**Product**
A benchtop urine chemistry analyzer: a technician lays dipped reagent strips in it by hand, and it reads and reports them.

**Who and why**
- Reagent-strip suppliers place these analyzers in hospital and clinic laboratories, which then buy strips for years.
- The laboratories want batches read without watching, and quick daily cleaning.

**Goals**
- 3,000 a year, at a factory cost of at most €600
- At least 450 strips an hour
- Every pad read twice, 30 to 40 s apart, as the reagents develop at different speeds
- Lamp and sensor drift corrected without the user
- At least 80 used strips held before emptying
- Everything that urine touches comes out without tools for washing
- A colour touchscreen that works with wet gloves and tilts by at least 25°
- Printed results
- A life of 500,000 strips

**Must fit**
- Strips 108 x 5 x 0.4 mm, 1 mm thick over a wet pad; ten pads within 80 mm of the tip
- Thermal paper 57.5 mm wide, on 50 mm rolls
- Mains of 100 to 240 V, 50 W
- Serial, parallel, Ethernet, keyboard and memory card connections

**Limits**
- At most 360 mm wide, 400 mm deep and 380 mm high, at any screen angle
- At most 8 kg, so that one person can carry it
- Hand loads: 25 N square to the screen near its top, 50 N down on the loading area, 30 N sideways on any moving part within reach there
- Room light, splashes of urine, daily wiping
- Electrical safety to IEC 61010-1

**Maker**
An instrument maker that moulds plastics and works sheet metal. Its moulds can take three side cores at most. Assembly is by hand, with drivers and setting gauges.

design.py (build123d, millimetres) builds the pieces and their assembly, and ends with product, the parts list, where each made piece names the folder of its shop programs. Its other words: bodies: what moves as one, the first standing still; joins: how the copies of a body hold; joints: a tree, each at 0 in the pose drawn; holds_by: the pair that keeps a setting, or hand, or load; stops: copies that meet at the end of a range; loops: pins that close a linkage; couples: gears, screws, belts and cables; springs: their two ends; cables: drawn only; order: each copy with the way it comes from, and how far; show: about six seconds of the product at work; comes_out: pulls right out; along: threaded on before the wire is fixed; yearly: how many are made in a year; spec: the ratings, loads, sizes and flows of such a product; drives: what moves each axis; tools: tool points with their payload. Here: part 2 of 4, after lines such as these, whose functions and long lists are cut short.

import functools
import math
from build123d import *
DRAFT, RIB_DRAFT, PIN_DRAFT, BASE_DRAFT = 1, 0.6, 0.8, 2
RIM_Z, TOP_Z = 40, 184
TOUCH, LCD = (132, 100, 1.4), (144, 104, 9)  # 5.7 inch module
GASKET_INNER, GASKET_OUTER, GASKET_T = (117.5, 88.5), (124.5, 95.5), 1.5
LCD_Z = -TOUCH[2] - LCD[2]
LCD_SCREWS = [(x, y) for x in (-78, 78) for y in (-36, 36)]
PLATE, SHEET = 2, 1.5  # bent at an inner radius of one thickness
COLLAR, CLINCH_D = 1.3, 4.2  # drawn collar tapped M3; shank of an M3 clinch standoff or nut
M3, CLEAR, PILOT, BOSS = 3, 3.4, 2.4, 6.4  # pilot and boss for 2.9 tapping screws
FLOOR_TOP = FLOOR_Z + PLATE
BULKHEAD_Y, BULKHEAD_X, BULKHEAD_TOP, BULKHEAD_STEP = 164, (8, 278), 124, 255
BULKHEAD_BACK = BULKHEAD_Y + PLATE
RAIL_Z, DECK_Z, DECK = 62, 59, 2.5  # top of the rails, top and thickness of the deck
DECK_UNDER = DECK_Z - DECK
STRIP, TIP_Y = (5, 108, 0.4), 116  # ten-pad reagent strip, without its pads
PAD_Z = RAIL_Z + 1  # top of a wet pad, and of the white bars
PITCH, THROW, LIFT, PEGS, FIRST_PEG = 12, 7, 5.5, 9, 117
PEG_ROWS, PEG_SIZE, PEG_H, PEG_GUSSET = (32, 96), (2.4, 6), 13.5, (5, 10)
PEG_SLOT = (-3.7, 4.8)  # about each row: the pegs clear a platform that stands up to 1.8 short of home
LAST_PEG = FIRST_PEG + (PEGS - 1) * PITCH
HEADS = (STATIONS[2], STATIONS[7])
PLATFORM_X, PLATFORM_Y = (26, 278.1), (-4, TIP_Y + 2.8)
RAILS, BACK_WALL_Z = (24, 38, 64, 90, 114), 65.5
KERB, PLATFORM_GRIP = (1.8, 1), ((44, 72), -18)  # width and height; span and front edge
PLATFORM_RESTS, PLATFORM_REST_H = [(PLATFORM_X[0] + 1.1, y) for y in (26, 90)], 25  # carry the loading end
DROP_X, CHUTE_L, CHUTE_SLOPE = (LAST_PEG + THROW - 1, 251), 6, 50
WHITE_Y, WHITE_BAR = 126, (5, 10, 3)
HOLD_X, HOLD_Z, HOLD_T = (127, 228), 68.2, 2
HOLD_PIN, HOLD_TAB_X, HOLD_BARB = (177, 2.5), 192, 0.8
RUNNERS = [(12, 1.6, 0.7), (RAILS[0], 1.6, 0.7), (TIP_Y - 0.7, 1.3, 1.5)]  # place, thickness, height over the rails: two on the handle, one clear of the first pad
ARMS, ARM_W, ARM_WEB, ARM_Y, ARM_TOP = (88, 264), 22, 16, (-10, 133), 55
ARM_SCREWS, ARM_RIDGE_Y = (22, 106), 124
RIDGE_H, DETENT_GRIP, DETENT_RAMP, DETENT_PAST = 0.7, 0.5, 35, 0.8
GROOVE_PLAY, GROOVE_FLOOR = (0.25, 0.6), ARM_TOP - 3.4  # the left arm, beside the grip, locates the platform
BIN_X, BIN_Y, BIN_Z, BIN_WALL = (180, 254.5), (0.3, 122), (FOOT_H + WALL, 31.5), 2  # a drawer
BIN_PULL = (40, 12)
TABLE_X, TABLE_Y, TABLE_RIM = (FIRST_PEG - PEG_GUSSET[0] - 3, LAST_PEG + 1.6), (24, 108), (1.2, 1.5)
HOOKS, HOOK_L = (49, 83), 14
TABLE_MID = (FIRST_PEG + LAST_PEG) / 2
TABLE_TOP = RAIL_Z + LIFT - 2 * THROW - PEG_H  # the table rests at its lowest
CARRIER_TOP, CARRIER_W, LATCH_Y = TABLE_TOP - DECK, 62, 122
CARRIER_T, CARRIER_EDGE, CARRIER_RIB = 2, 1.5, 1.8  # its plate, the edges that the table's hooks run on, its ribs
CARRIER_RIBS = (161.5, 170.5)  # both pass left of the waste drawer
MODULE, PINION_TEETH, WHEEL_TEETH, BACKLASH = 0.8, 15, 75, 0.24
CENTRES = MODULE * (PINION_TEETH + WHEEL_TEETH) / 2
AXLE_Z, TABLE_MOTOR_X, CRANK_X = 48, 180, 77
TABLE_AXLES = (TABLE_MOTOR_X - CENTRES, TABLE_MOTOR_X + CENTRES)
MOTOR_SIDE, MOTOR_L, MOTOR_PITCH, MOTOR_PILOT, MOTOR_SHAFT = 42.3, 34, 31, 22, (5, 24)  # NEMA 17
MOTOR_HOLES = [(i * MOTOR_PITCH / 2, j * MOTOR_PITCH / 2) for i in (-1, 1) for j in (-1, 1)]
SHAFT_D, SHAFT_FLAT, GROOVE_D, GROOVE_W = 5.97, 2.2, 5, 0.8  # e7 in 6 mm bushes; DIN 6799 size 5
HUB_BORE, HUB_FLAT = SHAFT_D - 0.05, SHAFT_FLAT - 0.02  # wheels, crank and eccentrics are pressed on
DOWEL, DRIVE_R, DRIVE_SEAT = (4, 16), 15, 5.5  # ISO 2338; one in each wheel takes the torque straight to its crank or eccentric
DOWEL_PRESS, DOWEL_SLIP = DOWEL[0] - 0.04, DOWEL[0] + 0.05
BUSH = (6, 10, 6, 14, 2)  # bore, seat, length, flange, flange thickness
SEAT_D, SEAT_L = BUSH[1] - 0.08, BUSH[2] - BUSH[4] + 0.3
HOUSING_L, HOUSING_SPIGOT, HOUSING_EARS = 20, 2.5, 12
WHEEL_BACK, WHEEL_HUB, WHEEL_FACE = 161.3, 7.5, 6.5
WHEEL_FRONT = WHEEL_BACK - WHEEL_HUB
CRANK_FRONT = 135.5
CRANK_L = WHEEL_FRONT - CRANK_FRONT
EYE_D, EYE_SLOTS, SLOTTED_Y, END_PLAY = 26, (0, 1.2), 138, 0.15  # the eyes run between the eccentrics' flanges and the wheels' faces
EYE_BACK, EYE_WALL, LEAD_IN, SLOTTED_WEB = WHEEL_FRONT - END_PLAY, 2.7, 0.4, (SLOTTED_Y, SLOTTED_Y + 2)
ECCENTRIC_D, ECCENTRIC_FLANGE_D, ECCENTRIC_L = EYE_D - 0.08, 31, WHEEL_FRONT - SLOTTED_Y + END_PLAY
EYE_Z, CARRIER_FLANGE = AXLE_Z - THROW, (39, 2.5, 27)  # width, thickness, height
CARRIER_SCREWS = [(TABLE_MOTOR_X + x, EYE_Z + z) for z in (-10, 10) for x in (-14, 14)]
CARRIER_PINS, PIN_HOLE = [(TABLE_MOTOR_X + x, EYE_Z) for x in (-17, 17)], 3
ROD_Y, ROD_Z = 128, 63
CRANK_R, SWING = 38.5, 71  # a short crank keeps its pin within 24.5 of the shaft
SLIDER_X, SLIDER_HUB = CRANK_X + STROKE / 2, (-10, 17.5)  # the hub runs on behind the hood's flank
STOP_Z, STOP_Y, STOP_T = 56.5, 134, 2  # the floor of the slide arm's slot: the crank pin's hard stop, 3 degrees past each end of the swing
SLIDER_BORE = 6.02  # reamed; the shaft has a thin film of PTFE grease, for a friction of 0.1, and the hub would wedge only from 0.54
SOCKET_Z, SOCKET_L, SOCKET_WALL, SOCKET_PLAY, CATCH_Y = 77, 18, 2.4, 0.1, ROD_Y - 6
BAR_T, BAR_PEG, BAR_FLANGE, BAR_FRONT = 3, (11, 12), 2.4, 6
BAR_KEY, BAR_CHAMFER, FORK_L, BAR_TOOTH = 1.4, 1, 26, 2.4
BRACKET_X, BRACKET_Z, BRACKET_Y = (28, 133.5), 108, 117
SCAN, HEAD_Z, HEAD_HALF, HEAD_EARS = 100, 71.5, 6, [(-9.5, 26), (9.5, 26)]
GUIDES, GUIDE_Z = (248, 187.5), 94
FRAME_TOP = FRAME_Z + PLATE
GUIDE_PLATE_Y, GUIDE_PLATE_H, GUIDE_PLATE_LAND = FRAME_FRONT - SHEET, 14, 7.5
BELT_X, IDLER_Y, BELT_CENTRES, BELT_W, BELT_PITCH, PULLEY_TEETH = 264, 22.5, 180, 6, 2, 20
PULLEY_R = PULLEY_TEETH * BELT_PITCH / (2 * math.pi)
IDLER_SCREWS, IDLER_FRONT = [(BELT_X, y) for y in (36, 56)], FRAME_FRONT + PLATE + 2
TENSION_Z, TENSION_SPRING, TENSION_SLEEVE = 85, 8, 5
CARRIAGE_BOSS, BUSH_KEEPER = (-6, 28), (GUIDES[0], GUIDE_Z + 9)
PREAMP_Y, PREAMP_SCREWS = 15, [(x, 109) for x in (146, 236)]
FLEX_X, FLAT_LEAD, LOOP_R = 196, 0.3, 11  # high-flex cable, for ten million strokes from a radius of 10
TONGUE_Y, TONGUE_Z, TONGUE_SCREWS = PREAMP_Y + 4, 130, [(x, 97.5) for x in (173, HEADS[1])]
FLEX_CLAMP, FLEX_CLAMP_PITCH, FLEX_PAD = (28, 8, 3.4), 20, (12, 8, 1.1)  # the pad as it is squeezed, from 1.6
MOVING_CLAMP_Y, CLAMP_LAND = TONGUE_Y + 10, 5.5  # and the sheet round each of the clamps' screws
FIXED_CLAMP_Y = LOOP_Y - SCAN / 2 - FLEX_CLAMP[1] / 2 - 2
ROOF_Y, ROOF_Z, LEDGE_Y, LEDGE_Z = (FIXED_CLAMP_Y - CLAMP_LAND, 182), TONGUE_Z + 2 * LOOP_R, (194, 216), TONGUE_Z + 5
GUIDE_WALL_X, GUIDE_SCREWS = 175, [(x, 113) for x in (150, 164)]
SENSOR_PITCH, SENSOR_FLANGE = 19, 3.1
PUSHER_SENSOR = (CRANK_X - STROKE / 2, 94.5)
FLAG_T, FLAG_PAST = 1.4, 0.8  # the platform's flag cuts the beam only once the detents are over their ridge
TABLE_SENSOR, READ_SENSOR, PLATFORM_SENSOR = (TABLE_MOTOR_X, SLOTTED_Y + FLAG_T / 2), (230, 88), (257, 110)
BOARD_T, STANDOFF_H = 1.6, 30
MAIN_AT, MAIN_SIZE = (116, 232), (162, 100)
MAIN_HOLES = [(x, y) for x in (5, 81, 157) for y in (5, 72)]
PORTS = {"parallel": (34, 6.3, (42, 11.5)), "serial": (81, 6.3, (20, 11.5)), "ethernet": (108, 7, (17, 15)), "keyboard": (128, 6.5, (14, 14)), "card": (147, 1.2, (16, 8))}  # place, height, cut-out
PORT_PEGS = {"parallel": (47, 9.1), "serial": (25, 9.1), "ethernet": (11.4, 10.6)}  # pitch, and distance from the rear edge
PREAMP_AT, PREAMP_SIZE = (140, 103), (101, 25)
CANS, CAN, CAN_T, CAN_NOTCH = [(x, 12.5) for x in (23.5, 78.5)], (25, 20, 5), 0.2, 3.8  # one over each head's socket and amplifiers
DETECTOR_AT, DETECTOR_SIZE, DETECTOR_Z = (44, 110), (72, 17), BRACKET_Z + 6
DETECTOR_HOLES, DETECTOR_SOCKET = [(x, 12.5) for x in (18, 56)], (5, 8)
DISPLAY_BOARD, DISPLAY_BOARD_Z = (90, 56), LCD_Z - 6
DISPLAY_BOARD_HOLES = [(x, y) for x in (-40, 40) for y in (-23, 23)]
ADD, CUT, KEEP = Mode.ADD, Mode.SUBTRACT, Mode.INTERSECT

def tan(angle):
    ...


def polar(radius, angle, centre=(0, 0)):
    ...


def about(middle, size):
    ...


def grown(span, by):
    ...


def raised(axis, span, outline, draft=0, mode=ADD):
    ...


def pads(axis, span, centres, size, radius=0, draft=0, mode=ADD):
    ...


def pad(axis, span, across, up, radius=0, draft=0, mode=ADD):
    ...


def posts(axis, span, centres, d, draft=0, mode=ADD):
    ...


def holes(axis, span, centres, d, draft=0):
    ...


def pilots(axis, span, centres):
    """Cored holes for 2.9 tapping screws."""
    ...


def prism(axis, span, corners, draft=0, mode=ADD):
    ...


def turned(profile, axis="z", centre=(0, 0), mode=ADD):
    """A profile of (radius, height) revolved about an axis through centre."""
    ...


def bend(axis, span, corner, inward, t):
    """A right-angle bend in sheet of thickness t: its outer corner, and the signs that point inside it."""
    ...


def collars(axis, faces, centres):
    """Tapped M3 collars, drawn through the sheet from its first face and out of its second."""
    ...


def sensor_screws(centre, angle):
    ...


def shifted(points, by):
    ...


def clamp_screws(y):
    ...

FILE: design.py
def make_cable_guide():
    """The loop rolls under its roof; the cable's fixed part runs back over the roof and down over the ledge."""
    t, wall, foot = SHEET, (GUIDE_WALL_X, GUIDE_WALL_X + SHEET), about(GUIDE_SCREWS[0][1], 20)
    flat, stem = (GUIDE_WALL_X + 2 * t, FLEX_X + FLEX_CLAMP_PITCH / 2 + CLAMP_LAND), BULKHEAD_BACK + 2 * t
    with BuildPart() as guide:
        pad("x", wall, ROOF_Y, (TONGUE_Z + 5, ROOF_Z - t))
        pad("x", wall, (stem, ROOF_Y[1]), (foot[0], ROOF_Z - t))
        pad("x", wall, (ROOF_Y[1], LEDGE_Y[1]), (foot[0] + 9, LEDGE_Z - t))
        for span, z in ((ROOF_Y, ROOF_Z), (LEDGE_Y, LEDGE_Z)):
            bend("y", span, (GUIDE_WALL_X, z + t), (1, -1), t)
            pad("z", (z, z + t), flat, span)
        bend("z", foot, (wall[1], BULKHEAD_BACK), (-1, 1), t)
        pad("y", (BULKHEAD_BACK, BULKHEAD_BACK + t), (GUIDE_SCREWS[0][0] - 6, wall[1] - 2 * t), foot)
        holes("y", (BULKHEAD_BACK, BULKHEAD_BACK + t), GUIDE_SCREWS, CLEAR)
        collars("z", (ROOF_Z, ROOF_Z + t), clamp_screws(FIXED_CLAMP_Y))
    return guide.part


def make_idler_bracket():
    t, faces, width, front = SHEET, (FRAME_TOP, FRAME_TOP + SHEET), about(BELT_X, 16), IDLER_FRONT
    with BuildPart() as bracket:
        pad("z", faces, width, (front + 2 * t, IDLER_SCREWS[1][1] + 7))
        bend("x", width, (front, FRAME_TOP), (1, 1), t)
        pad("y", (front, front + t), width, (FRAME_TOP + 2 * t, TENSION_Z + 4.2))
        holes("y", (front, front + t), [(BELT_X, TENSION_Z)], CLINCH_D)
        holes("z", faces, [(BELT_X, IDLER_Y)], 3.1)
        with BuildSketch() as slots:
            with Locations(*IDLER_SCREWS):
                SlotOverall(CLEAR + 3, CLEAR, 90)
        raised("z", faces, slots.sketch, mode=CUT)
    return bracket.part


def make_lcd_plate():
    faces = (LCD_Z - SHEET, LCD_Z)
    with BuildPart() as plate:
        pad("z", faces, about(0, 166), about(0, 84), 4)
        holes("z", faces, LCD_SCREWS, CLEAR)
        holes("z", faces, DISPLAY_BOARD_HOLES, CLINCH_D)
    return plate.part


def make_display_gasket():
    with BuildPart() as gasket:
        pads("z", (0, GASKET_T), [(0, 0)], GASKET_OUTER, 2)
        pads("z", (0, GASKET_T), [(0, 0)], GASKET_INNER, 1, mode=CUT)
    return gasket.part


# Strip path


def crest(x, y, root):
    """A ridge or detent in plan: its tip, and a ramp to each side as far as its root."""
    run = root / tan(DETENT_RAMP)
    return [(x + root, y + run), (x, y), (x + root, y - run)]


def make_platform_arm():
    half, under = ARM_W / 2, ARM_TOP - 3
    bays = [(ARM_Y[0] + 2.5, ARM_SCREWS[0] - 6.5), (ARM_SCREWS[0] + 6.5, 63), (65.4, ARM_SCREWS[1] - 6.5), (ARM_SCREWS[1] + 6.5, ARM_Y[1] - 2.5)]
    with BuildPart() as arm:
        pad("z", (under, ARM_TOP), (-half, half), ARM_Y, 3)
        chamfer(arm.edges().group_by(Axis.Z)[-1], 0.8)
        pad("z", (under, ARM_TOP), grown((-half, half), 2.7), (ARM_Y[1] - 1.8, ARM_Y[1]))  # stop for the platform
        for side in (-1, 1):  # the ridge that the platform is pushed past
            prism("z", (under, ARM_TOP - 0.8), [(side * x, y) for x, y in crest(half + RIDGE_H, ARM_RIDGE_Y, -1.2)])
        pad("z", (under, FLOOR_TOP), about(0, ARM_WEB), ARM_Y, 3, RIB_DRAFT)
        for bay in bays:
            pad("z", (FLOOR_TOP, under), about(0, ARM_WEB - 4.6), grown(bay, 0.2), 1.5, RIB_DRAFT, CUT)
        pads("z", (ARM_TOP, FLOOR_TOP + 3), [(0, y) for y in ARM_SCREWS], (ARM_WEB - 5, 8.4), 2, RIB_DRAFT, CUT)
        holes("z", (FLOOR_TOP, FLOOR_TOP + 3), [(0, y) for y in ARM_SCREWS], CLEAR)
    return arm.part


CHUTE_END = (DROP_X[0] + CHUTE_L, DECK_Z - CHUTE_L * tan(CHUTE_SLOPE))
DROP_Y, HOLD_SLOTS = (5, TIP_Y + 0.3), [(HOLD_PIN[1] - 1, HOLD_PIN[1] + 2.2), (PLATFORM_Y[1], PLATFORM_Y[1] + 3.6)]
LIPS = [(ARM_Y[0], PLATFORM_Y[0] - 0.5), (ARM_RIDGE_Y - 1.9, ARM_Y[1] - 2.1)]


def drop_room():
    """The opening through which used strips slide down into the bin."""
    with BuildPart() as room:
        prism("y", DROP_Y, [(DROP_X[0], DECK_Z), CHUTE_END, (DROP_X[1], CHUTE_END[1]), (DROP_X[1], DECK_Z)])
    return room.part


def make_fixed_platform():
    (left, right), (front, rear) = PLATFORM_X, PLATFORM_Y
    deck, half, sole, foot = (DECK_UNDER, DECK_Z), ARM_W / 2, GROOVE_FLOOR - 2, FLOOR_TOP + PLATFORM_REST_H + 0.1
    slot_x, (grip_x, grip_y) = (FIRST_PEG - THROW - 2.8, LAST_PEG + THROW + 1.8), PLATFORM_GRIP
    flag_edge, nest = PLATFORM_SENSOR[1] + FLAG_PAST, (WHITE_BAR[0] + 4, WHITE_BAR[1] + 4)
    with BuildPart() as platform:
        pad("z", deck, PLATFORM_X, PLATFORM_Y, 3)
        pad("z", deck, grown(HEADS, 9), (rear - 4, WHITE_Y + nest[1] / 2), 2)
        pad("z", deck, grown(HEADS, -nest[0] / 2), (WHITE_Y + 1, WHITE_Y + nest[1]), 2, mode=CUT)  # the carrier's flange rises here
        pad("z", deck, grip_x, (grip_y, front + 4), 3)  # grip, with a bead for the thumb
        pad("z", (DECK_Z, RAIL_Z), grown(grip_x, -3), (grip_y, grip_y + 2), draft=DRAFT)
        with BuildPart():  # rim
            pad("z", (DECK_Z, RAIL_Z), PLATFORM_X, PLATFORM_Y, 3, DRAFT)
            pad("z", (RAIL_Z, DECK_Z), grown(PLATFORM_X, -2), (front + 2, TIP_Y + 0.3), 2, DRAFT, CUT)
        pad("z", (RAIL_Z, BACK_WALL_Z), (left + 3, DROP_X[1] - 3), (TIP_Y + 0.3, rear - 0.06), draft=DRAFT)  # the strip's tip is laid against this wall
        pads("z", (DECK_Z, RAIL_Z), [((left + 4 + DROP_X[0]) / 2, y) for y in RAILS], (DROP_X[0] - 4 - left, 1.6), draft=3)
        pad("z", (DECK_Z, 71), about(PLATFORM_SENSOR[0], FLAG_T), (flag_edge - 9, flag_edge), draft=RIB_DRAFT)  # flag: platform home
        chute_under = (CHUTE_END[0] - 1.2, CHUTE_END[1] - 2)
        prism("y", DROP_Y, [(DROP_X[0], DECK_Z), CHUTE_END, (CHUTE_END[0], chute_under[1]), chute_under, (chute_under[0] - (DECK_UNDER - chute_under[1]) / tan(CHUTE_SLOPE), DECK_UNDER)])
        add(drop_room(), mode=CUT)
        for y in PEG_ROWS:  # a kerb round each slot keeps what drains from the strips on the deck
            slot_y = (y + PEG_SLOT[0], y + PEG_SLOT[1])
            pad("z", (DECK_Z, DECK_Z + KERB[1]), (slot_x[0] - KERB[0], DROP_X[0]), grown(slot_y, KERB[0]))
            pad("z", (DECK_Z + KERB[1], chute_under[1]), slot_x, slot_y, 0.8, mode=CUT)
        # skirt, and two grooves that slide on the arms
        for span in ((left + 3, ARMS[0] - half - 1), (ARMS[0] + half + 1, ARMS[1] - half - 1)):
            pad("z", (DECK_UNDER, RIM_Z + 6), span, (front, front + 2.2), draft=RIB_DRAFT)
        pad("z", (DECK_UNDER, foot), (left, left + 2.2), (front + 3, rear - 3), draft=RIB_DRAFT)  # this side slides on the two rests
        prism("x", about(left + 1, 4), [(rear - 15, foot), (rear, foot), (rear, foot + 5)], mode=CUT)
        for x, play in zip(ARMS, GROOVE_PLAY):
            pads("z", (DECK_UNDER, ARM_TOP), [(x + side * 8, sum(PLATFORM_Y) / 2) for side in (-1, 1)], (1.6, rear - front - 4))
            for side in (-1, 1):
                across = lambda start, end: (x + side * (half + play + start), x + side * (half + play + end))
                pad("z", (DECK_UNDER, sole), across(0, 2.05), (ARM_Y[0] - 0.1, rear - 4), draft=RIB_DRAFT)
                pad("z", (DECK_UNDER, sole), across(0.75, 2.45), (rear - 10, ARM_Y[1] - 2), draft=RIB_DRAFT)
                for lip in LIPS:  # under the arm's flange
                    pad("z", (sole, GROOVE_FLOOR), across(-2.4, 0.9), lip)
        for side in (-1, 1):  # detents behind the left arm's ridge
            prism("z", (GROOVE_FLOOR, GROOVE_FLOOR + 3), [(ARMS[0] + side * x, y) for x, y in crest(half + RIDGE_H - DETENT_GRIP, ARM_RIDGE_Y + DETENT_PAST, 1)])
        for x in HEADS:
            pads("z", (DECK_Z, RAIL_Z), [(x, WHITE_Y)], nest, 2)
            pads("z", (RAIL_Z, PAD_Z - WHITE_BAR[2]), [(x, WHITE_Y)], (WHITE_BAR[0] + 0.2, WHITE_BAR[1] + 0.2), mode=CUT)
        holes("z", deck, [HOLD_PIN], 2.8)
        for slot in HOLD_SLOTS:
            pad("z", deck, about(HOLD_TAB_X, 9), slot, mode=CUT)
    return platform.part


def make_calibration_bar():
    with BuildPart() as bar:
        Box(*WHITE_BAR, align=(Align.CENTER, Align.CENTER, Align.MIN))
        chamfer(bar.edges().group_by(Axis.Z)[0], 0.3)
    return bar.part


HOLD_CATCHES = [(HOLD_SLOTS[0][0], -1), (HOLD_SLOTS[1][1], 1)]  # the deck's edge that each barb hooks under, and the way that it points
HOLD_BARB_Z = DECK_UNDER - 0.15


def barb_ways():
    """The room over the two barbs."""
    with BuildPart() as ways:
        for edge, way in HOLD_CATCHES:
            pad("z", (HOLD_Z + HOLD_T, HOLD_BARB_Z), about(HOLD_TAB_X, 7.4), (edge - way * 0.3, edge + way * 3))
    return ways.part


def make_hold_down():
    (left, right), rear, plate = HOLD_X, PLATFORM_Y[1], (HOLD_Z, HOLD_Z + HOLD_T)
    with BuildPart() as hold:
        pad("z", plate, HOLD_X, (0, rear), 2)
        for y, t, height in RUNNERS:  # they keep the strips flat
            sole = RAIL_Z + height
            with BuildPart():
                pad("z", (HOLD_Z, sole), (left + 1, DROP_X[0]), about(y, t), draft=RIB_DRAFT)
                prism("y", about(y, 4), [(left, sole - 1), (left + 9, sole - 1), (left, sole + 3.5)], mode=CUT)
        for span in ((left + 3, HOLD_TAB_X - 6), (HOLD_TAB_X + 6, DROP_X[0] - 1)):
            pad("z", (HOLD_Z, DECK_Z), span, about(HOLD_PIN[1], 1.8), draft=RIB_DRAFT)
        posts("z", (HOLD_Z, DECK_Z), [HOLD_PIN], 4, RIB_DRAFT)
        posts("z", (DECK_Z, DECK_UNDER), [HOLD_PIN], 2.6, 3)
        pads("z", (HOLD_Z, BACK_WALL_Z), [(x, rear - 0.7) for x in (left + 10, right - 10)], (10, 1.4))
        pad("z", plate, about(HOLD_TAB_X, 8), (rear - 1, HOLD_SLOTS[1][1] - 0.2))
        pad("z", plate, about(HOLD_TAB_X, 8), (-1, HOLD_SLOTS[0][0] + 0.2), mode=CUT)
        for edge, way in HOLD_CATCHES:  # a snap at the front and one at the rear
            pad("z", (HOLD_Z, HOLD_BARB_Z - 2.2), about(HOLD_TAB_X, 8), (edge - way * 1.8, edge - way * 0.2), draft=RIB_DRAFT)
            prism("x", about(HOLD_TAB_X, 7.4), [(edge + way * y, HOLD_BARB_Z - z) for y, z in ((-1, 0), (HOLD_BARB, 0), (HOLD_BARB, 0.4), (-0.5, 2.2), (-1, 2.2))][::way])
        for x in HEADS:
            pad("z", plate, (x - 4, x + 13), (RAILS[0] + 1.2, TIP_Y - 1.6), 1, mode=CUT)
        pads("z", (plate[1], plate[1] + 5), [(x, 8) for x in (left + 1, right - 1)], (1.8, 11), draft=DRAFT)  # side flanges to grip
        prism("z", (plate[1], plate[1] - 0.4), [(HOLD_TAB_X + x, 14 + y) for x, y in ((-4, 0), (4, 0), (0, 8))], mode=CUT)  # arrow to the rear
    return hold.part


CARRIER_UNDER = CARRIER_TOP - CARRIER_EDGE
HOOK_TOP = CARRIER_UNDER - 0.2


def flange_front(z):
    """Where the drafted face of the carrier's flange lies at that height."""
    return SLOTTED_Y - CARRIER_FLANGE[1] + abs(z - CARRIER_UNDER) * tan(RIB_DRAFT)


def make_table_carrier():
    (width, t, height), edges, front, rear = CARRIER_FLANGE, about(TABLE_MID, CARRIER_W), TABLE_Y[0] + 2.2, LATCH_Y + 8
    neck, (low, top), under = about(TABLE_MOTOR_X, width), about(EYE_Z, height), CARRIER_TOP - CARRIER_T
    with BuildPart() as carrier:
        pad("z", (CARRIER_UNDER, CARRIER_TOP), edges, (front, rear))
        pad("z", (under, CARRIER_UNDER), grown(edges, -4), (front, rear))
        pad("z", (under, CARRIER_TOP), neck, (rear - 2, SLOTTED_Y))
        for end in (low, top):
            pad("z", (CARRIER_UNDER, end), neck, (SLOTTED_Y - t, SLOTTED_Y + 1), draft=RIB_DRAFT)
        with BuildPart():  # ribs, deepest at the flange
            pads("z", (CARRIER_UNDER, low), [(x, (front + SLOTTED_Y) / 2) for x in CARRIER_RIBS], (CARRIER_RIB, SLOTTED_Y - front - 1), draft=RIB_DRAFT)
            prism("x", edges, [(front, under - 2), (rear - 10, low), (SLOTTED_Y, low), (SLOTTED_Y, CARRIER_TOP), (front, CARRIER_TOP)], mode=KEEP)
        for y in (front + 3, sum(PEG_ROWS) / 2, PEG_ROWS[1], rear - 2):
            pad("z", (under, under - 2), (edges[0] + 5, CARRIER_RIBS[0]), about(y, CARRIER_RIB), draft=RIB_DRAFT)
        with BuildPart():  # gussets up to the upper screws
            pads("z", (CARRIER_TOP, top), [(x, rear + 3) for x in (CARRIER_RIBS[1], 2 * TABLE_MOTOR_X - CARRIER_RIBS[1])], (CARRIER_RIB + 0.2, 9), draft=RIB_DRAFT)
            prism("x", neck, [(rear - 1.2, CARRIER_TOP), (SLOTTED_Y, CARRIER_TOP), (SLOTTED_Y, top), (SLOTTED_Y - t + 0.5, top)], mode=KEEP)
        pad("y", (SLOTTED_Y, SLOTTED_Y + 2), grown(neck, 1), (low - 1, top + 1), mode=CUT)  # the seat has no draft
        r = (PIN_HOLE - 0.05) / 2
        for pin in CARRIER_PINS:
            turned([(0, SLOTTED_Y), (r, SLOTTED_Y), (r, SLOTTED_WEB[1]), (r - LEAD_IN, SLOTTED_WEB[1] + LEAD_IN), (0, SLOTTED_WEB[1] + LEAD_IN)], "y", pin)
        for side in (-1, 1):  # the right pin has two flats, so that it sets the height only
            pads("y", (SLOTTED_Y, SLOTTED_Y + 3), shifted(CARRIER_PINS[1:], (side * (r + 0.2), 0)), (1, PIN_HOLE), mode=CUT)
        holes("y", (SLOTTED_Y, SLOTTED_Y - t), CARRIER_SCREWS, CLEAR)
        pads("z", (CARRIER_UNDER, CARRIER_TOP), [(x, y - HOOK_L - 2) for x in edges for y in HOOKS], (7, HOOK_L + 3), mode=CUT)  # the table's hooks drop through here
        pads("z", (CARRIER_TOP, CARRIER_TOP - 0.9), [(TABLE_MID, LATCH_Y)], (13, 4.4), mode=CUT)  # for the table's latch
    return carrier.part


def table_hooks(reach):
    return [(TABLE_MID + side * (CARRIER_W / 2 - reach), y) for side in (-1, 1) for y in HOOKS]


def hook_windows():
    with BuildPart() as windows:
        pads("z", (TABLE_TOP + TABLE_RIM[1], HOOK_TOP), table_hooks(1.3), (3.5, HOOK_L + 0.5), draft=1.5)
    return windows.part


def make_moving_table():
    wall, rim = TABLE_RIM[0], (TABLE_TOP, TABLE_TOP + TABLE_RIM[1])
    with BuildPart() as table:
        pad("z", (CARRIER_TOP, TABLE_TOP), TABLE_X, TABLE_Y, 2)
        with BuildPart():  # its rim makes it a tray for what drips through the deck's slots
            pad("z", rim, TABLE_X, TABLE_Y, 2, DRAFT)
            pad("z", rim[::-1], grown(TABLE_X, -wall), grown(TABLE_Y, -wall), 1, DRAFT, CUT)
        pads("z", rim, table_hooks(1.3), (3.5 + 2 * wall, HOOK_L + 0.5 + 2 * wall), 1, DRAFT)
        pegs = [(FIRST_PEG + k * PITCH, y) for k in range(PEGS) for y in PEG_ROWS]
        pads("z", (TABLE_TOP, TABLE_TOP + PEG_H), pegs, PEG_SIZE, 0.8, 1.5)
        for x, y in pegs:  # gussets on the side away from the strip
            prism("y", about(y, 2.4), [(x - PEG_GUSSET[0], TABLE_TOP), (x - 0.5, TABLE_TOP), (x - 0.5, TABLE_TOP + PEG_GUSSET[1])])
        pads("z", (CARRIER_TOP, HOOK_TOP - 1.8), [(TABLE_MID + side * (CARRIER_W / 2 + 1.2), sum(TABLE_Y) / 2) for side in (-1, 1)], (2, TABLE_Y[1] - TABLE_Y[0]), draft=RIB_DRAFT)
        pad("z", (CARRIER_TOP, HOOK_TOP - 1), about(TABLE_MID, CARRIER_W - 12), (TABLE_Y[0], TABLE_Y[0] + 2))  # meets the carrier's front edge
        pads("z", (HOOK_TOP - 1.8, HOOK_TOP), table_hooks(1.1), (3.4, HOOK_L))
        add(hook_windows(), mode=CUT)
        pad("z", (CARRIER_TOP, TABLE_TOP), about(TABLE_MID, 24), (TABLE_Y[1] - 1, LATCH_Y + 6))
        prism("x", about(TABLE_MID, 12), [(LATCH_Y - 2, CARRIER_TOP), (LATCH_Y - 1.6, CARRIER_TOP - 0.8), (LATCH_Y - 0.2, CARRIER_TOP - 0.8), (LATCH_Y + 2, CARRIER_TOP)])  # latch
    return table.part


def make_push_bar():
    sole, (low, top), half = RAIL_Z + 1.2, about(SOCKET_Z, BAR_PEG[1]), BAR_PEG[0] / 2
    mouth, end, tip = ROD_Y - SOCKET_L, ROD_Y - 0.3, ROD_Y - 0.3 - BAR_CHAMFER
    taper = (tip - mouth) * tan(RIB_DRAFT)  # the peg narrows as its socket does
    teeth = [y - 3.8 for y in RAILS[:1] + RAILS[2:]]
    tail, heel = teeth[-1] + BAR_TOOTH / 2, low - BAR_KEY - SOCKET_WALL - 0.8
    with BuildPart() as bar:
        with BuildSketch() as side:
            Polygon((BAR_FRONT, sole), (tail, sole), (tail, heel), (mouth - 0.5, heel), (mouth - 0.5, low), (end, low), (end, top), (BAR_FRONT, top), align=None)
            fillet(side.vertices().group_by(Axis.X)[0].sort_by(Axis.Y)[-1], 6)
            with Locations(*[(y, sole) for y in teeth]):  # teeth between the rails, so that no strip slips under
                RectangleRounded(BAR_TOOTH, 2 * (sole - DECK_Z - KERB[1] - 0.4), 0.8)
            with Locations(*[(y, RAIL_Z) for y in PEG_ROWS]):  # the pegs rise through these
                RectangleRounded(PEG_SIZE[1] + 3, 2 * LIFT + 2, 1.5, mode=CUT)
            with Locations((end, SOCKET_Z)):  # the peg is a fork that springs
                RectangleRounded(2 * FORK_L, BAR_PEG[1] - 2 * BAR_FLANGE, 2, mode=CUT)
        raised("x", about(0, BAR_T), side.sketch)
        with BuildPart():  # flanges, widest at the peg
            for way in (-1, 1):
                pads("x", (way * BAR_T / 2, way * half), [((24 + end) / 2, z) for z in (low + BAR_FLANGE / 2, top - BAR_FLANGE / 2)], (end - 24, BAR_FLANGE), draft=RIB_DRAFT)
            edge = [(BAR_T / 2, 25), (half, 80), (half, mouth), (half - taper, tip), (half - taper - BAR_CHAMFER, end)]
            prism("z", (low, top), edge + [(-x, y) for x, y in edge[::-1]], mode=KEEP)
        for face, way in ((low, 1), (top, -1)):  # taper and lead-in of each prong
            prism("x", about(0, BAR_PEG[0]), [(mouth, face), (end, face), (end, face + way * (taper + BAR_CHAMFER)), (tip, face + way * taper)][::way], mode=CUT)
        prism("x", about(0, BAR_T), [(CATCH_Y + y, top + z) for y, z in ((-0.2, -0.3), (4, -0.3), (1.3, 0.5), (0.7, 0.5))])  # detent
        prism("x", about(0, BAR_T), [(mouth - 1, low + 1), (mouth - 1, low - BAR_KEY), (tip - 3, low - BAR_KEY + taper), (tip - 1, low + 1)])  # key: it goes in one way up only
        for face in about(0, BAR_T):
            holes("x", (face, face * 0.65), [(15, top - 9)], 11, 30)  # indented grip
    return bar.part


def tub(across, along, heights, radius, draft):
    with BuildPart() as solid:
        pad("z", heights[::-1], across, along, radius, draft)
        fillet(solid.edges().group_by(Axis.Z)[0], radius - 1.8)
    return solid.part


def make_waste_bin():
    (bottom, top), front, pull = BIN_Z, BIN_Y[0], about(sum(BIN_X) / 2, BIN_PULL[0])
    with BuildPart() as bin_:
        add(tub(BIN_X, BIN_Y, BIN_Z, 4.8, BASE_DRAFT))
        add(tub(grown(BIN_X, -BIN_WALL), grown(BIN_Y, -BIN_WALL), (bottom + BIN_WALL, top), 2.8, BASE_DRAFT), mode=CUT)
        pad("z", (top, RIM_Z), BIN_X, (front, front + BIN_WALL), draft=RIB_DRAFT)  # closes the notch in the base's lip
        pad("z", (top, top - BIN_WALL), pull, (front - BIN_PULL[1], front + 1))
        pad("z", (top - BIN_WALL, top - 7), pull, (front - BIN_PULL[1], front - BIN_PULL[1] + BIN_WALL), draft=DRAFT)  # a finger hooks behind this
    return bin_.part


LINER_T, LINER_Y = 0.5, (BIN_Y[0] + BIN_WALL + 0.3, BIN_Y[1] + 9)  # its rim stands out at the rear, to lift it by


def liner_body(inset):
    gap = BIN_WALL + 0.1 + inset
    return tub(grown(BIN_X, -gap), (LINER_Y[0] + 1 + inset, BIN_Y[1] - gap), (BIN_Z[0] + gap, BIN_Z[1] + LINER_T), 4.9 - inset, 4)

def make_bin_liner():
    with BuildPart() as liner:
        add(liner_body(0))
        pad("z", (BIN_Z[1], BIN_Z[1] + LINER_T), BIN_X, LINER_Y)
        add(liner_body(LINER_T), mode=CUT)
    return liner.part


# Drives. Pieces on the cross shafts have their Z along the shaft, toward the front.


def gear_outline(teeth):
    """Involute teeth of 20 degrees, the first on +X."""
    pitch = MODULE * teeth / 2
    base, root, tip = pitch * math.cos(math.radians(20)), pitch - 1.25 * MODULE, pitch + MODULE
    involute = lambda r: math.degrees(math.sqrt((r / base) ** 2 - 1) - math.acos(base / r))
    half = lambda r: 90 / teeth - math.degrees(BACKLASH / 4 / pitch) + involute(pitch) - involute(r)
    start = max(base, root)
    radii, edges = (start, (start + tip) / 2, tip), []
    for k in range(teeth):
        at, on = 360 * k / teeth, 360 * (k + 1) / teeth
        up, down = [polar(r, at - half(r)) for r in radii], [polar(r, at + half(r)) for r in radii[::-1]]
        gap = [down[-1], *([polar(root, at + half(start)), polar(root, on - half(start))] if root < base else []), polar(start, on - half(start))]
        edges += [Edge.make_three_point_arc(*up), Edge.make_line(up[-1], down[0]), Edge.make_three_point_arc(*down), *map(Edge.make_line, gap, gap[1:])]
    return Face(Wire(edges))


def flatted(d, flat, angle):
    """A round section with a flat that lies so far from the axis, toward that angle."""
    with BuildSketch() as section:
        Circle(d / 2)
        with PolarLocations(flat + d / 2, 1, angle):
            Rectangle(d, d, mode=CUT)
    return section.sketch


def keyed_bore(length, seat, d=HUB_BORE, flat=HUB_FLAT, angle=90):
    """Straight over its seat, and opening from there toward both ends."""
    raised("z", seat, flatted(d, flat, angle), mode=CUT)
    for span in ((seat[0], 0), (seat[1], length)):
        if span[0] != span[1]:
            raised("z", span, flatted(d, flat, angle), -PIN_DRAFT, CUT)


def lead_in(axis, face, way, centre, d):
    """A chamfer at the mouth of a bore that runs that way from the face."""
    turned([(0, face), (d / 2 + LEAD_IN, face), (d / 2 - 1, face + way * (LEAD_IN + 1)), (0, face + way * (LEAD_IN + 1))], axis, centre, CUT)


DRIVE_AT = (0, -DRIVE_R)  # opposite the shaft's flat


def make_gear_wheel():
    teeth, rim, web = about(WHEEL_HUB / 2, WHEEL_FACE), MODULE * WHEEL_TEETH / 2 - 3.4, WHEEL_HUB - 2.6
    with BuildPart() as wheel:
        raised("z", teeth, gear_outline(WHEEL_TEETH))
        holes("z", (teeth[0], web), [(0, 0)], 2 * rim, 5)
        posts("z", (teeth[1], WHEEL_HUB), [(0, 0)], 2 * rim, 5)  # thrust face for the slotted plate
        posts("z", (web, 0), [(0, 0)], 11, DRAFT)
        posts("z", (web, teeth[0]), [DRIVE_AT], 8.4, DRAFT)
        holes("z", (WHEEL_HUB, WHEEL_HUB - DRIVE_SEAT), [DRIVE_AT], DOWEL_PRESS)
        lead_in("z", WHEEL_HUB, -1, DRIVE_AT, DOWEL_PRESS)
        keyed_bore(WHEEL_HUB, (0, WHEEL_HUB))
    return wheel.part


PINION_HUB, PINION_SEAT = 7.8, (4.6, 11)


def make_pinion():
    with BuildPart() as pinion:
        raised("z", (0, WHEEL_HUB), gear_outline(PINION_TEETH))
        posts("z", (WHEEL_HUB, WHEEL_HUB + PINION_HUB), [(0, 0)], 9, DRAFT)
        holes("z", (0, PINION_SEAT[0]), [(0, 0)], MOTOR_SHAFT[0] + 0.1, DRAFT)
        keyed_bore(WHEEL_HUB + PINION_HUB, PINION_SEAT, MOTOR_SHAFT[0] - 0.08, 1.97)
    return pinion.part


def make_bearing_housing():
    seat, flange = BUSH[1], BUSH[3]
    ears = [(0, side * HOUSING_EARS) for side in (-1, 1)]
    with BuildPart() as housing:
        pad("z", (0, -2.5), about(0, flange + 2), about(0, 2 * HOUSING_EARS + 9), 4)
        posts("z", (0, HOUSING_SPIGOT), [(0, 0)], flange)
        posts("z", (0, -HOUSING_L), [(0, 0)], flange + 1, PIN_DRAFT)
        posts("z", (0, -9), ears, BOSS, DRAFT)
        pad("z", (0, -8), about(0, 1.8), about(0, 2 * HOUSING_EARS), draft=DRAFT)
        pilots("z", (0, -9), ears)
        holes("z", (HOUSING_SPIGOT, -HOUSING_L), [(0, 0)], seat - 0.6, DRAFT)
        for face, way in ((HOUSING_SPIGOT, -1), (-HOUSING_L, 1)):
            holes("z", (face, face + way * SEAT_L), [(0, 0)], SEAT_D)
            holes("z", (face, face + way * 0.4), [(0, 0)], seat + 0.7, 45)
    return housing.part


def rod_profile(length, grooves):
    """A ground 6 mm rod from Z = 0, with chamfered ends and a groove from each given height."""
    r, c, points = SHAFT_D / 2, ROD_CHAMFER, []
    for z in grooves:
        points += [(r, z), (GROOVE_D / 2, z), (GROOVE_D / 2, z + GROOVE_W), (r, z + GROOVE_W)]
    return [(0, 0), (r - c, 0), (r, c), *points, (r, length - c), (r - c, length), (0, length)]


ROD_CHAMFER, ROD_END = 0.4, 1.6  # and the length beyond each groove
CLIP_PLAY = 0.1
SHAFT_BACK = BULKHEAD_BACK + HOUSING_L + BUSH[4] + CLIP_PLAY + GROOVE_W + ROD_END
SHAFT_L = SHAFT_BACK - (CRANK_FRONT - CLIP_PLAY - GROOVE_W - ROD_END)
FLAT_FROM = SHAFT_BACK - WHEEL_BACK
PUSHER_SHAFT_L = BRACKET_X[1] - BRACKET_X[0] + 2 * (CLIP_PLAY + GROOVE_W + ROD_END)
GUIDE_L = BULKHEAD_BACK - GUIDE_PLATE_Y + 2 * (CLIP_PLAY + GROOVE_W + ROD_END)


def grooves(length):
    return ROD_END, length - ROD_END - GROOVE_W


def make_crank_shaft():
    with BuildPart() as shaft:
        turned(rod_profile(SHAFT_L, grooves(SHAFT_L)))
        pad("z", (FLAT_FROM, SHAFT_L), (-4, 4), (SHAFT_FLAT, 4), mode=CUT)
    return shaft.part


def make_pusher_shaft():
    with BuildPart() as shaft:
        turned(rod_profile(PUSHER_SHAFT_L, grooves(PUSHER_SHAFT_L)))
    return shaft.part


def make_guide_rod():
    with BuildPart() as rod:
        turned(rod_profile(GUIDE_L, grooves(GUIDE_L)))
    return rod.part


CRANK_PLATE, PIN_SEAT = WHEEL_FRONT - SLOTTED_Y - 1, 10


def make_pusher_crank():
    tip, drive = (CRANK_R, 0), (DRIVE_R, 0)
    with BuildPart() as crank:
        with BuildSketch() as arm:
            Circle(7)
            with Locations(tip):
                Circle(5)
            Polygon(polar(7, 88), polar(7, -88), polar(5, -88, tip), polar(5, 88, tip), align=None)
        raised("z", (CRANK_PLATE, CRANK_PLATE - 2.8), arm.sketch)
        posts("z", (CRANK_PLATE, CRANK_L), [(0, 0)], 11, DRAFT)
        posts("z", (CRANK_PLATE, 0), [(0, 0)], 11.4, PIN_DRAFT)
        posts("z", (CRANK_PLATE, CRANK_PLATE - PIN_SEAT - 2.3), [tip], 8.4, DRAFT)
        pad("z", (CRANK_PLATE, CRANK_PLATE - 9), (0, CRANK_R), about(0, 2.2), draft=DRAFT)
        holes("z", (CRANK_PLATE, CRANK_PLATE - PIN_SEAT), [tip], DOWEL_PRESS)
        holes("z", (CRANK_PLATE, CRANK_PLATE - 1.5), [tip], DOWEL[0] + LEAD_IN, 10)  # lead-in for the pin
        posts("z", (CRANK_PLATE, 0), [drive], 8.8, PIN_DRAFT)
        holes("z", (0, DRIVE_SEAT), [drive], DOWEL_SLIP)
        holes("z", (CRANK_PLATE, DRIVE_SEAT), [drive], DOWEL[0] + 0.6, PIN_DRAFT)
        lead_in("z", 0, 1, drive, DOWEL_SLIP)
        keyed_bore(CRANK_L, (CRANK_PLATE - 6, CRANK_PLATE), angle=180)
    return crank.part


def catch_window():
    """Where the push bar's detent rises behind the socket's roof."""
    with BuildPart() as window:
        pads("y", (2.5, CATCH_Y - ROD_Y), [(0, SOCKET_Z - ROD_Z + (BAR_PEG[1] + SOCKET_WALL) / 2)], (BAR_T + 0.8, SOCKET_WALL + 1), draft=RIB_DRAFT)
    return window.part


def stop_relief():
    """The room under the hub and in front of the slot's floor, where the platform and its arm pass."""
    with BuildPart() as relief:
        pad("y", (-4, STOP_Y - ROD_Y), about(0, 12), (-12, -5), draft=3)
    return relief.part


def make_slide_arm():
    """Its origin is on the shaft; it has the analyzer's axes."""
    top, slot, socket = BRACKET_Z - 1.5 - ROD_Z, DOWEL[0] + 0.25, [(0, SOCKET_Z - ROD_Z)]
    walls, mouth = [(side * (slot / 2 + 1.4), top / 2) for side in (-1, 1)], [size + SOCKET_PLAY for size in BAR_PEG]
    key, sole = [(0, SOCKET_Z - ROD_Z - BAR_PEG[1] / 2)], STOP_Z - STOP_T - ROD_Z
    with BuildPart() as arm:
        posts("x", SLIDER_HUB, [(0, 0)], 12)
        pads("y", (4.5, 7), [(0, 0)], (slot + 2, 12), mode=CUT)  # the crank pin comes down to the hub at each end of the stroke
        pad("y", (0, 2.5), about(0, slot + 5.6), (0, BRACKET_Z + 3.5 - ROD_Z))
        pads("y", (0, SLOTTED_Y - ROD_Y), shifted(walls, (0, sole / 2)), (2.8, top - sole), draft=RIB_DRAFT)
        pad("y", (0, SLOTTED_Y - ROD_Y), about(0, slot + 2), (sole, sole + STOP_T), draft=RIB_DRAFT)  # the slot's floor
        add(stop_relief(), mode=CUT)
        pads("y", (0, BULKHEAD_Y - 5 - ROD_Y), [(0, PUSHER_SENSOR[1] - ROD_Z)], (6, 2.2), draft=RIB_DRAFT)  # home flag
        pads("y", (0, -7), walls, (2.8, top), draft=RIB_DRAFT)
        for end in (2.5, -SOCKET_L):
            pads("y", (0, end), socket, [size + 2 * SOCKET_WALL + 0.3 for size in mouth], 1.5, RIB_DRAFT)
        pads("y", (0, -SOCKET_L), key, (slot + 5.4, 2 * (BAR_KEY + SOCKET_WALL + 0.3)), 1.5, RIB_DRAFT)
        pads("y", (-SOCKET_L, 0), socket, mouth, draft=RIB_DRAFT, mode=CUT)
        pads("y", (-SOCKET_L, BAR_CHAMFER - SOCKET_L), socket, [size + 2 * BAR_CHAMFER for size in mouth], draft=46, mode=CUT)
        pads("y", (-SOCKET_L, 0), key, (BAR_T + 0.8, 2 * (BAR_KEY + 0.3)), draft=RIB_DRAFT, mode=CUT)  # groove for the bar's key
        add(catch_window(), mode=CUT)
        holes("x", SLIDER_HUB, [(0, 0)], SLIDER_BORE)
        for end, way in zip(SLIDER_HUB, (1, -1)):
            lead_in("x", end, way, (0, 0), SLIDER_BORE)
    return arm.part


def make_eccentric():
    r, flange = ECCENTRIC_D / 2, ECCENTRIC_FLANGE_D / 2
    with BuildPart() as eccentric:
        turned([(0, 0), (r - LEAD_IN, 0), (r, LEAD_IN), (r, ECCENTRIC_L), (flange, ECCENTRIC_L), (flange, CRANK_L), (0, CRANK_L)], "z", (0, -THROW))
        for centre, d in (((0, 0), HUB_BORE), (DRIVE_AT, DOWEL_SLIP)):
            holes("z", (0, CRANK_L), [centre], d)
            lead_in("z", 0, 1, centre, d)
    return eccentric.part


def eyes(span, d, draft=0, mode=ADD):
    """A round one, and an oblong one that takes up the error between the two shafts."""
    with BuildSketch() as outline:
        for x, slot in zip(TABLE_AXLES, EYE_SLOTS):
            with Locations((x, EYE_Z)):
                SlotOverall(d + slot, d) if slot else Circle(d / 2)
    raised("y", span, outline.sketch, draft, mode)


def make_slotted_plate():
    z, web = EYE_Z, SLOTTED_WEB
    with BuildPart() as plate:
        pad("y", web, TABLE_AXLES, about(z, CARRIER_FLANGE[2]))
        pad("y", about(TABLE_SENSOR[1], FLAG_T), about(TABLE_SENSOR[0], 7), (FLOOR_TOP + 4.5, z))  # flag at the lowest position
        pads("y", (web[1], web[1] + 4), [(TABLE_MOTOR_X, z + side * 12.6) for side in (-1, 1)], (2 * CENTRES - 12, 1.8), draft=DRAFT)
        posts("y", (web[0], web[0] + 9), CARRIER_SCREWS, BOSS, DRAFT)
        eyes((SLOTTED_Y, EYE_BACK), EYE_D + 2 * EYE_WALL, RIB_DRAFT)
        eyes((SLOTTED_Y, EYE_BACK), EYE_D, mode=CUT)
        eyes((SLOTTED_Y, SLOTTED_Y + LEAD_IN), EYE_D + 2 * LEAD_IN, 45, CUT)
        pilots("y", (web[0], web[0] + 9), CARRIER_SCREWS)
        holes("y", web, CARRIER_PINS, PIN_HOLE)
    return plate.part


# Reader. Carriage and heads have Y = 0 on the lamps' axes.

BELT_BACK, BELT_LAND, BELT_TOOTH = 0.38, 0.25, 0.75  # GT2, from the pitch line
CLAMP_Y = (HEAD_HALF, HEAD_HALF + 16)


def head_screws():
    return [hole for x in HEADS for hole in shifted(HEAD_EARS, (x, HEAD_Z))]


def belt_slot():
    """The toothed slot in which the carriage grips the belt's left run."""
    run = BELT_X - PULLEY_R
    first = IDLER_Y - WHITE_Y + BELT_PITCH * math.ceil((WHITE_Y + CLAMP_Y[0] + 1 - IDLER_Y) / BELT_PITCH)
    with BuildPart() as slot:
        pad("z", (GUIDE_Z + 6, GUIDE_Z - BELT_W / 2 - 0.2), (run - BELT_BACK - 0.1, run + BELT_LAND + BELT_TOOTH + 0.15), grown(CLAMP_Y, 0.5), draft=RIB_DRAFT)
        pads("z", (GUIDE_Z - 5, GUIDE_Z + 6), [(run + 1.4, first + k * BELT_PITCH) for k in range(7)], (1.8, 0.6), mode=CUT)
    return slot.part


def make_carriage():
    seat, flange = BUSH[1], BUSH[3]
    face, plate, main = HEAD_HALF, (HEAD_HALF, HEAD_HALF + 2.5), (GUIDES[0], GUIDE_Z)
    with BuildPart() as carriage:
        pad("y", plate, (HEADS[0] - 15, PREAMP_SCREWS[1][0] + 4), (GUIDE_Z - 9, GUIDE_Z + 19), 3)
        pad("y", plate, (HEADS[1], GUIDES[0]), about(GUIDE_Z, 14))
        pad("y", (face, face + 8), (HEADS[0] - 12, GUIDES[0]), (GUIDE_Z - 6.4, GUIDE_Z - 4.4), draft=DRAFT)
        pads("y", (face, face + 8), [(GUIDES[1], GUIDE_Z)], (13, 11), 3, DRAFT)
        for end, way in zip(CARRIAGE_BOSS, (1, -1)):  # a screw's head keeps each bush in its seat
            posts("y", (face, end), [main], flange + 1, PIN_DRAFT)
            posts("y", (face, end - way * BUSH[4]), [BUSH_KEEPER], BOSS + 0.4, RIB_DRAFT)
            holes("y", (end - way * BUSH[4], end), [main], flange + 0.2)
            pilots("y", (end - way * BUSH[4], face - way * 2), [BUSH_KEEPER])
        pad("y", CLAMP_Y, (GUIDES[0] + 6, BELT_X - 2.5), about(GUIDE_Z - 0.5, 10), draft=RIB_DRAFT)
        posts("y", (face, face + 8.5), head_screws(), BOSS, DRAFT)
        posts("y", (face, PREAMP_Y), PREAMP_SCREWS, BOSS, DRAFT)
        posts("y", (face, TONGUE_Y), TONGUE_SCREWS, BOSS + 0.2, DRAFT)
        pads("y", (face, BULKHEAD_Y - 5 - WHITE_Y), [(READ_SENSOR[0], READ_SENSOR[1] + 0.5)], (2.2, 6), draft=RIB_DRAFT)  # home flag
        pilots("y", (face, face + 8.5), head_screws())
        pilots("y", (PREAMP_Y, face), PREAMP_SCREWS)
        pilots("y", (TONGUE_Y, face), TONGUE_SCREWS)
        pads("y", (face + 8, face), [(GUIDES[1], GUIDE_Z)], (8.4, 6.35), 2.5, RIB_DRAFT, CUT)  # oblong eye for the second guide
        for end, way in zip(CARRIAGE_BOSS, (1, -1)):
            holes("y", (end, face), [main], seat - 0.6, DRAFT)
            holes("y", (end, end + way * SEAT_L), [main], SEAT_D)
            holes("y", (end, end + way * 0.4), [main], seat + 0.7, 45)
        add(belt_slot(), mode=CUT)
    return carriage.part


def make_cable_clamp():
    """Its feet seat on the sheet, and its pad presses the flat cable between them."""
    length, width, height = FLEX_CLAMP
    with BuildPart() as clamp:
        pads("z", (height, 0), [(0, 0)], (length, width), 1, DRAFT)
        pads("z", (0, FLAT_LEAD + FLEX_PAD[2]), [(0, 0)], (FLEX_PAD[0] + 0.4, width + 2), mode=CUT)
        holes("z", (0, height), shifted(clamp_screws(0), (-FLEX_X, 0)), CLEAR, DRAFT)
    return clamp.part


HEAD_OUTLINE = [(-16, 0), (27, 0), (27, 5.5), (11.8, 20.7), (-16, 20.7)]
HEAD_PINS = [(-12.5, 3.5), (24.3, 2.7)]
LAMP_D, LAMP_BASE, LAMP_SEAT = 3.6, 5, (24.6, 31.5)
LIT_SPOT, VIEW_L = (0, PAD_Z - HEAD_Z), 27  # where the lamp's axis meets the pad, and the detector's distance from it
DETECTOR, DETECTOR_SPOT = (10.6, 2, 7), polar(VIEW_L, 45, LIT_SPOT)
VIEW = [(4, 2.3), (24, 3.7)]  # distance from the spot, and half width of the way that all four windows see it through


def readhead_block():
    """X across the strip, Y up from the underside, and the joint between the halves at Z = 0."""
    with BuildPart() as block:
        prism("z", (0, -HEAD_HALF), HEAD_OUTLINE, DRAFT)
        pad("z", (0, -4), (-4, 4), (20, LAMP_SEAT[1]), draft=DRAFT)
        pad("z", (0, -2), about(0, 19), (20, 28))
        posts("z", (0, -HEAD_HALF), HEAD_EARS, BOSS + 0.6, DRAFT)
    return block.part


def readhead_half():
    room = (0, 1.5 - HEAD_HALF)
    slanted = lambda u, v: [polar(a, -45, polar(b, 45, DETECTOR_SPOT)) for a, b in ((u[0], v[0]), (u[1], v[0]), (u[1], v[1]), (u[0], v[1]))]
    with BuildPart() as half:
        add(readhead_block())
        # lamp room, light trap and detector room, with the zigzag wall between them
        prism("z", room, [(-10.4, 1.5), (2, 1.5), (2, 5), (3, 6.8), (6.4, 7.8), (6.4, 10), (2.8, 14), (3.8, 19.2), (-14.5, 19.2), (-14.5, 5.6), (-10.4, 5.6)], DRAFT, CUT)
        prism("z", room, [(3.6, 1.5), (12.8, 1.5), (8.2, 6.4), (5.8, 5.6), (6.2, 4.6), (3.6, 3.8)], DRAFT, CUT)
        prism("z", room, [(15.2, 1.5), (21.8, 1.5), (21.8, 5), (9.6, 17.2), (9.6, 19.2), (5.5, 19.2), (4.6, 14.4), (8.4, 10.2), (8.4, 8.4)], DRAFT, CUT)
        pad("z", (0, -1), (-0.8, 0.8), (-1, 2), mode=CUT)  # aperture that lights the pad
        prism("z", (0, -2.5), [polar(side * width, -45, polar(reach, 45, LIT_SPOT)) for side in (1, -1) for reach, width in VIEW[::side]], mode=CUT)
        prism("z", (0, -DETECTOR[2] / 2 - 0.05), slanted(about(0, DETECTOR[0] + 0.1), about(0, DETECTOR[1] + 0.1)), RIB_DRAFT, CUT)
        prism("z", (0, -2.2), slanted((-4.2, 4.2), (-3, 3)), mode=CUT)
        turned([(0, 18.5), (1.2, 18.5), (1.2, 20), (LAMP_D / 2 + 0.2, 20.4), (LAMP_D / 2 + 0.2, LAMP_SEAT[0] + 1), (1.7, LAMP_SEAT[0] + 1), (1.7, LAMP_SEAT[1]), (0, LAMP_SEAT[1])], "y", mode=CUT)
        pad("z", (0, -LAMP_BASE / 2), about(0, LAMP_BASE + 0.05), (LAMP_SEAT[0], LAMP_SEAT[1] - 1.2), mode=CUT)  # seat of the lamp's square base
        holes("z", (0, -HEAD_HALF), HEAD_EARS, 3.2, PIN_DRAFT)
    return half.part


def make_readhead_body():
    with BuildPart() as body:
        add(readhead_half())
        posts("z", (0, 2), HEAD_PINS, 1.9, 3)
    return body.part


def make_readhead_lid():
    with BuildPart() as lid:
        add(mirror(readhead_half(), Plane.XY, mode=Mode.PRIVATE))
        holes("z", (0, 3), HEAD_PINS, 2)
    return lid.part


IDLER_L = 9
POST_SHOULDER = GUIDE_Z - IDLER_L / 2 - FRAME_TOP - SHEET
POST_GROOVE = POST_SHOULDER + IDLER_L + 0.2
POST_D, POST_JOURNAL, POST_GROOVE_D, POST_L = 7, 4.96, 4, POST_GROOVE + 2.3
POST_THREAD, POST_DRILL = 6, 7.5


def make_idler_post():
    with BuildPart() as post:
        posts("z", (0, POST_SHOULDER), [(0, 0)], POST_D)
        posts("z", (POST_SHOULDER, POST_L), [(0, 0)], POST_JOURNAL)
        chamfer([post.edges().filter_by(GeomType.CIRCLE).sort_by(Axis.Z)[end] for end in (0, -1)], 0.3)
        turned([(r / 2, POST_GROOVE + z) for r, z in ((POST_GROOVE_D, 0), (POST_D, 0), (POST_D, GROOVE_W), (POST_GROOVE_D, GROOVE_W))], mode=CUT)
        turned([(0, 0), (M3 / 2, 0), (M3 / 2, POST_THREAD), (1.25, POST_THREAD), (1.25, POST_DRILL), (0, POST_DRILL + 1.25 / tan(59))], mode=CUT)
    return post.part


# Circuit boards


def bare_board(size, corner, screws):
    with BuildPart() as board:
        pad("z", (0, BOARD_T), (corner[0], corner[0] + size[0]), (corner[1], corner[1] + size[1]))
        holes("z", (0, BOARD_T), screws, 3.2)
    return board.part


def make_main_board():
    pegs = [(PORTS[name][0] + side * pitch / 2, MAIN_SIZE[1] - setback) for name, (pitch, setback) in PORT_PEGS.items() for side in (-1, 1)]
    return bare_board(MAIN_SIZE, (0, 0), MAIN_HOLES + pegs)


def preamp_holes():
    return shifted(PREAMP_SCREWS, (-PREAMP_AT[0], -PREAMP_AT[1]))


def make_preamp_board():
    return bare_board(PREAMP_SIZE, (0, 0), preamp_holes())


def make_detector_board():
    return bare_board(DETECTOR_SIZE, (0, -DETECTOR_SIZE[1]), [(x, -y) for x, y in DETECTOR_HOLES])


def make_display_board():
    return bare_board(DISPLAY_BOARD, (-DISPLAY_BOARD[0] / 2, -DISPLAY_BOARD[1] / 2), DISPLAY_BOARD_HOLES)


# Bought parts


def motor_block(span, corner):
    with BuildSketch() as section:
        Rectangle(MOTOR_SIDE, MOTOR_SIDE)
        chamfer(section.vertices(), corner)
    raised("z", span, section.sketch)


def make_motor_case():
    with BuildPart() as case:
        motor_block((0, -8), 4.5)
        motor_block((-8, 9 - MOTOR_L), 6)
        motor_block((9 - MOTOR_L, -MOTOR_L), 4.5)
        posts("z", (0, 2), [(0, 0)], MOTOR_PILOT)
        pad("z", (1 - MOTOR_L, 8 - MOTOR_L), (-8, 8), (MOTOR_SIDE / 2, MOTOR_SIDE / 2 + 5))  # socket for the lead
        holes("z", (2, 3 - MOTOR_L), [(0, 0)], MOTOR_SHAFT[0] + 0.1)
        holes("z", (0, -4.5), MOTOR_HOLES, M3)
    return case.part


def make_motor_shaft():
    d, length = MOTOR_SHAFT
    with BuildPart() as shaft:
        turned([(0, 3.1 - MOTOR_L), (d / 2, 3.1 - MOTOR_L), (d / 2, length - 0.3), (d / 2 - 0.3, length), (0, length)])
        pad("z", (length - 15, length), (-d, d), (2, d), mode=CUT)
    return shaft.part


def make_bush():
    bore, seat, length, flange, t = BUSH
    with BuildPart() as bush:
        posts("z", (t - length, 0), [(0, 0)], seat)
        chamfer(bush.edges().sort_by(Axis.Z)[0], 0.3)
        posts("z", (0, t), [(0, 0)], flange)
        holes("z", (t - length, t), [(0, 0)], bore)
    return bush.part


def toothed_wheel(low):
    """GT2, 20 teeth, between flanges; the belt's face is 7 wide."""
    posts("z", (low, low + 1), [(0, 0)], 16)
    posts("z", (low + 8, low + 9), [(0, 0)], 16)
    with BuildSketch() as teeth:
        Circle(PULLEY_R - BELT_LAND - 0.03)
        with PolarLocations(PULLEY_R - BELT_LAND, PULLEY_TEETH, 180 / PULLEY_TEETH):
            Rectangle(2 * BELT_TOOTH + 0.1, 1.3, mode=CUT)
    raised("z", (low + 1, low + 8), teeth.sketch)


def make_pulley():
    with BuildPart() as pulley:
        posts("z", (0, 7), [(0, 0)], 16)
        toothed_wheel(7)
        holes("z", (0, 16), [(0, 0)], MOTOR_SHAFT[0])
        holes("y", (0, 9), [(0, 3.5)], M3)
    return pulley.part


def make_idler():
    with BuildPart() as idler:
        toothed_wheel(0)
        holes("z", (0, IDLER_L), [(0, 0)], 5.02)
    return idler.part


def make_belt():
    """Round a pulley at the origin and another along +Y."""
    def place(s, out):
        arc, r = math.pi * PULLEY_R, PULLEY_R + out
        if s < BELT_CENTRES:
            return -r, s
        if s < BELT_CENTRES + arc:
            return polar(r, 180 - 180 * (s - BELT_CENTRES) / arc, (0, BELT_CENTRES))
        if s < 2 * BELT_CENTRES + arc:
            return r, 2 * BELT_CENTRES + arc - s
        return polar(r, -180 * (s - 2 * BELT_CENTRES - arc) / arc)
    tooth = ((-0.6, -BELT_LAND), (-0.35, -BELT_LAND - BELT_TOOTH), (0.35, -BELT_LAND - BELT_TOOTH), (0.6, -BELT_LAND))
    with BuildPart() as belt:
        with BuildSketch(Plane.XY.offset(-BELT_W / 2)):
            with Locations((0, BELT_CENTRES / 2)):
                SlotCenterToCenter(BELT_CENTRES, 2 * (PULLEY_R + BELT_BACK), 90)
            Polygon(*[place((k + 0.5) * BELT_PITCH + u, out) for k in range(BELT_CENTRES + PULLEY_TEETH) for u, out in tooth][::-1], align=None, mode=CUT)
        extrude(amount=BELT_W)
    return belt.part


def make_tension_spring():
    with BuildPart() as spring:
        turned([(2.8, 0), (3.5, 0), (3.5, TENSION_SPRING), (2.8, TENSION_SPRING)])
    return spring.part


def make_optical_switch():
    with BuildPart() as switch:
        pad("z", (0, SENSOR_FLANGE), about(0, 24.5), about(0, 6.3), 3)
        pads("z", (0, 10.8), [(-3.8, 0), (3.8, 0)], (4.4, 6.3))
        holes("z", (0, SENSOR_FLANGE), sensor_screws((0, 0), 0), 3.3)
    return switch.part


def make_lamp():
    base = (LAMP_SEAT[0], LAMP_SEAT[1] - 1.25)
    with BuildPart() as lamp:
        turned([(0, 20.6), (1.1, 20.9), (LAMP_D / 2, 22), (LAMP_D / 2, base[0]), (0, base[0])], "y")
        pads("y", base, [(0, 0)], (LAMP_BASE, LAMP_BASE), 0.8)
        posts("y", (base[1], base[1] + 4), [(-0.9, 0), (0.9, 0)], 0.7)
    return lamp.part


FERRULE_L = 5


def make_photodiode_array():
    with BuildPart() as array:
        Box(*DETECTOR)
        pads("y", (-DETECTOR[1] / 2, 0.3 - DETECTOR[1] / 2), [(x, z) for x in (-2, 2) for z in (-1.1, 1.1)], (3, 1.8), mode=CUT)  # four filter windows
        posts("y", (0, FERRULE_L), [(0, 0)], 3.2)  # joins the case to the lead's screen
    return array.part


def make_screen_can():
    # Its frame and its snap-on lid are drawn as one
    length, width, height = CAN
    with BuildPart() as can:
        pads("z", (0, height), [(0, 0)], (length, width))
        pads("z", (0, height - CAN_T), [(0, 0)], (length - 2 * CAN_T, width - 2 * CAN_T), mode=CUT)
        pads("z", (0, height - 1), [(length / 2, 0)], (2, CAN_NOTCH), mode=CUT)  # for the head's lead
    return can.part


def make_lcd():
    with BuildPart() as lcd:
        pad("z", (LCD_Z, -TOUCH[2]), about(0, LCD[0]), about(0, LCD[1]), 1)
    return lcd.part


def make_touch_panel():
    with BuildPart() as panel:
        pad("z", (-TOUCH[2], 0), about(0, TOUCH[0]), about(0, TOUCH[1]))
    return panel.part
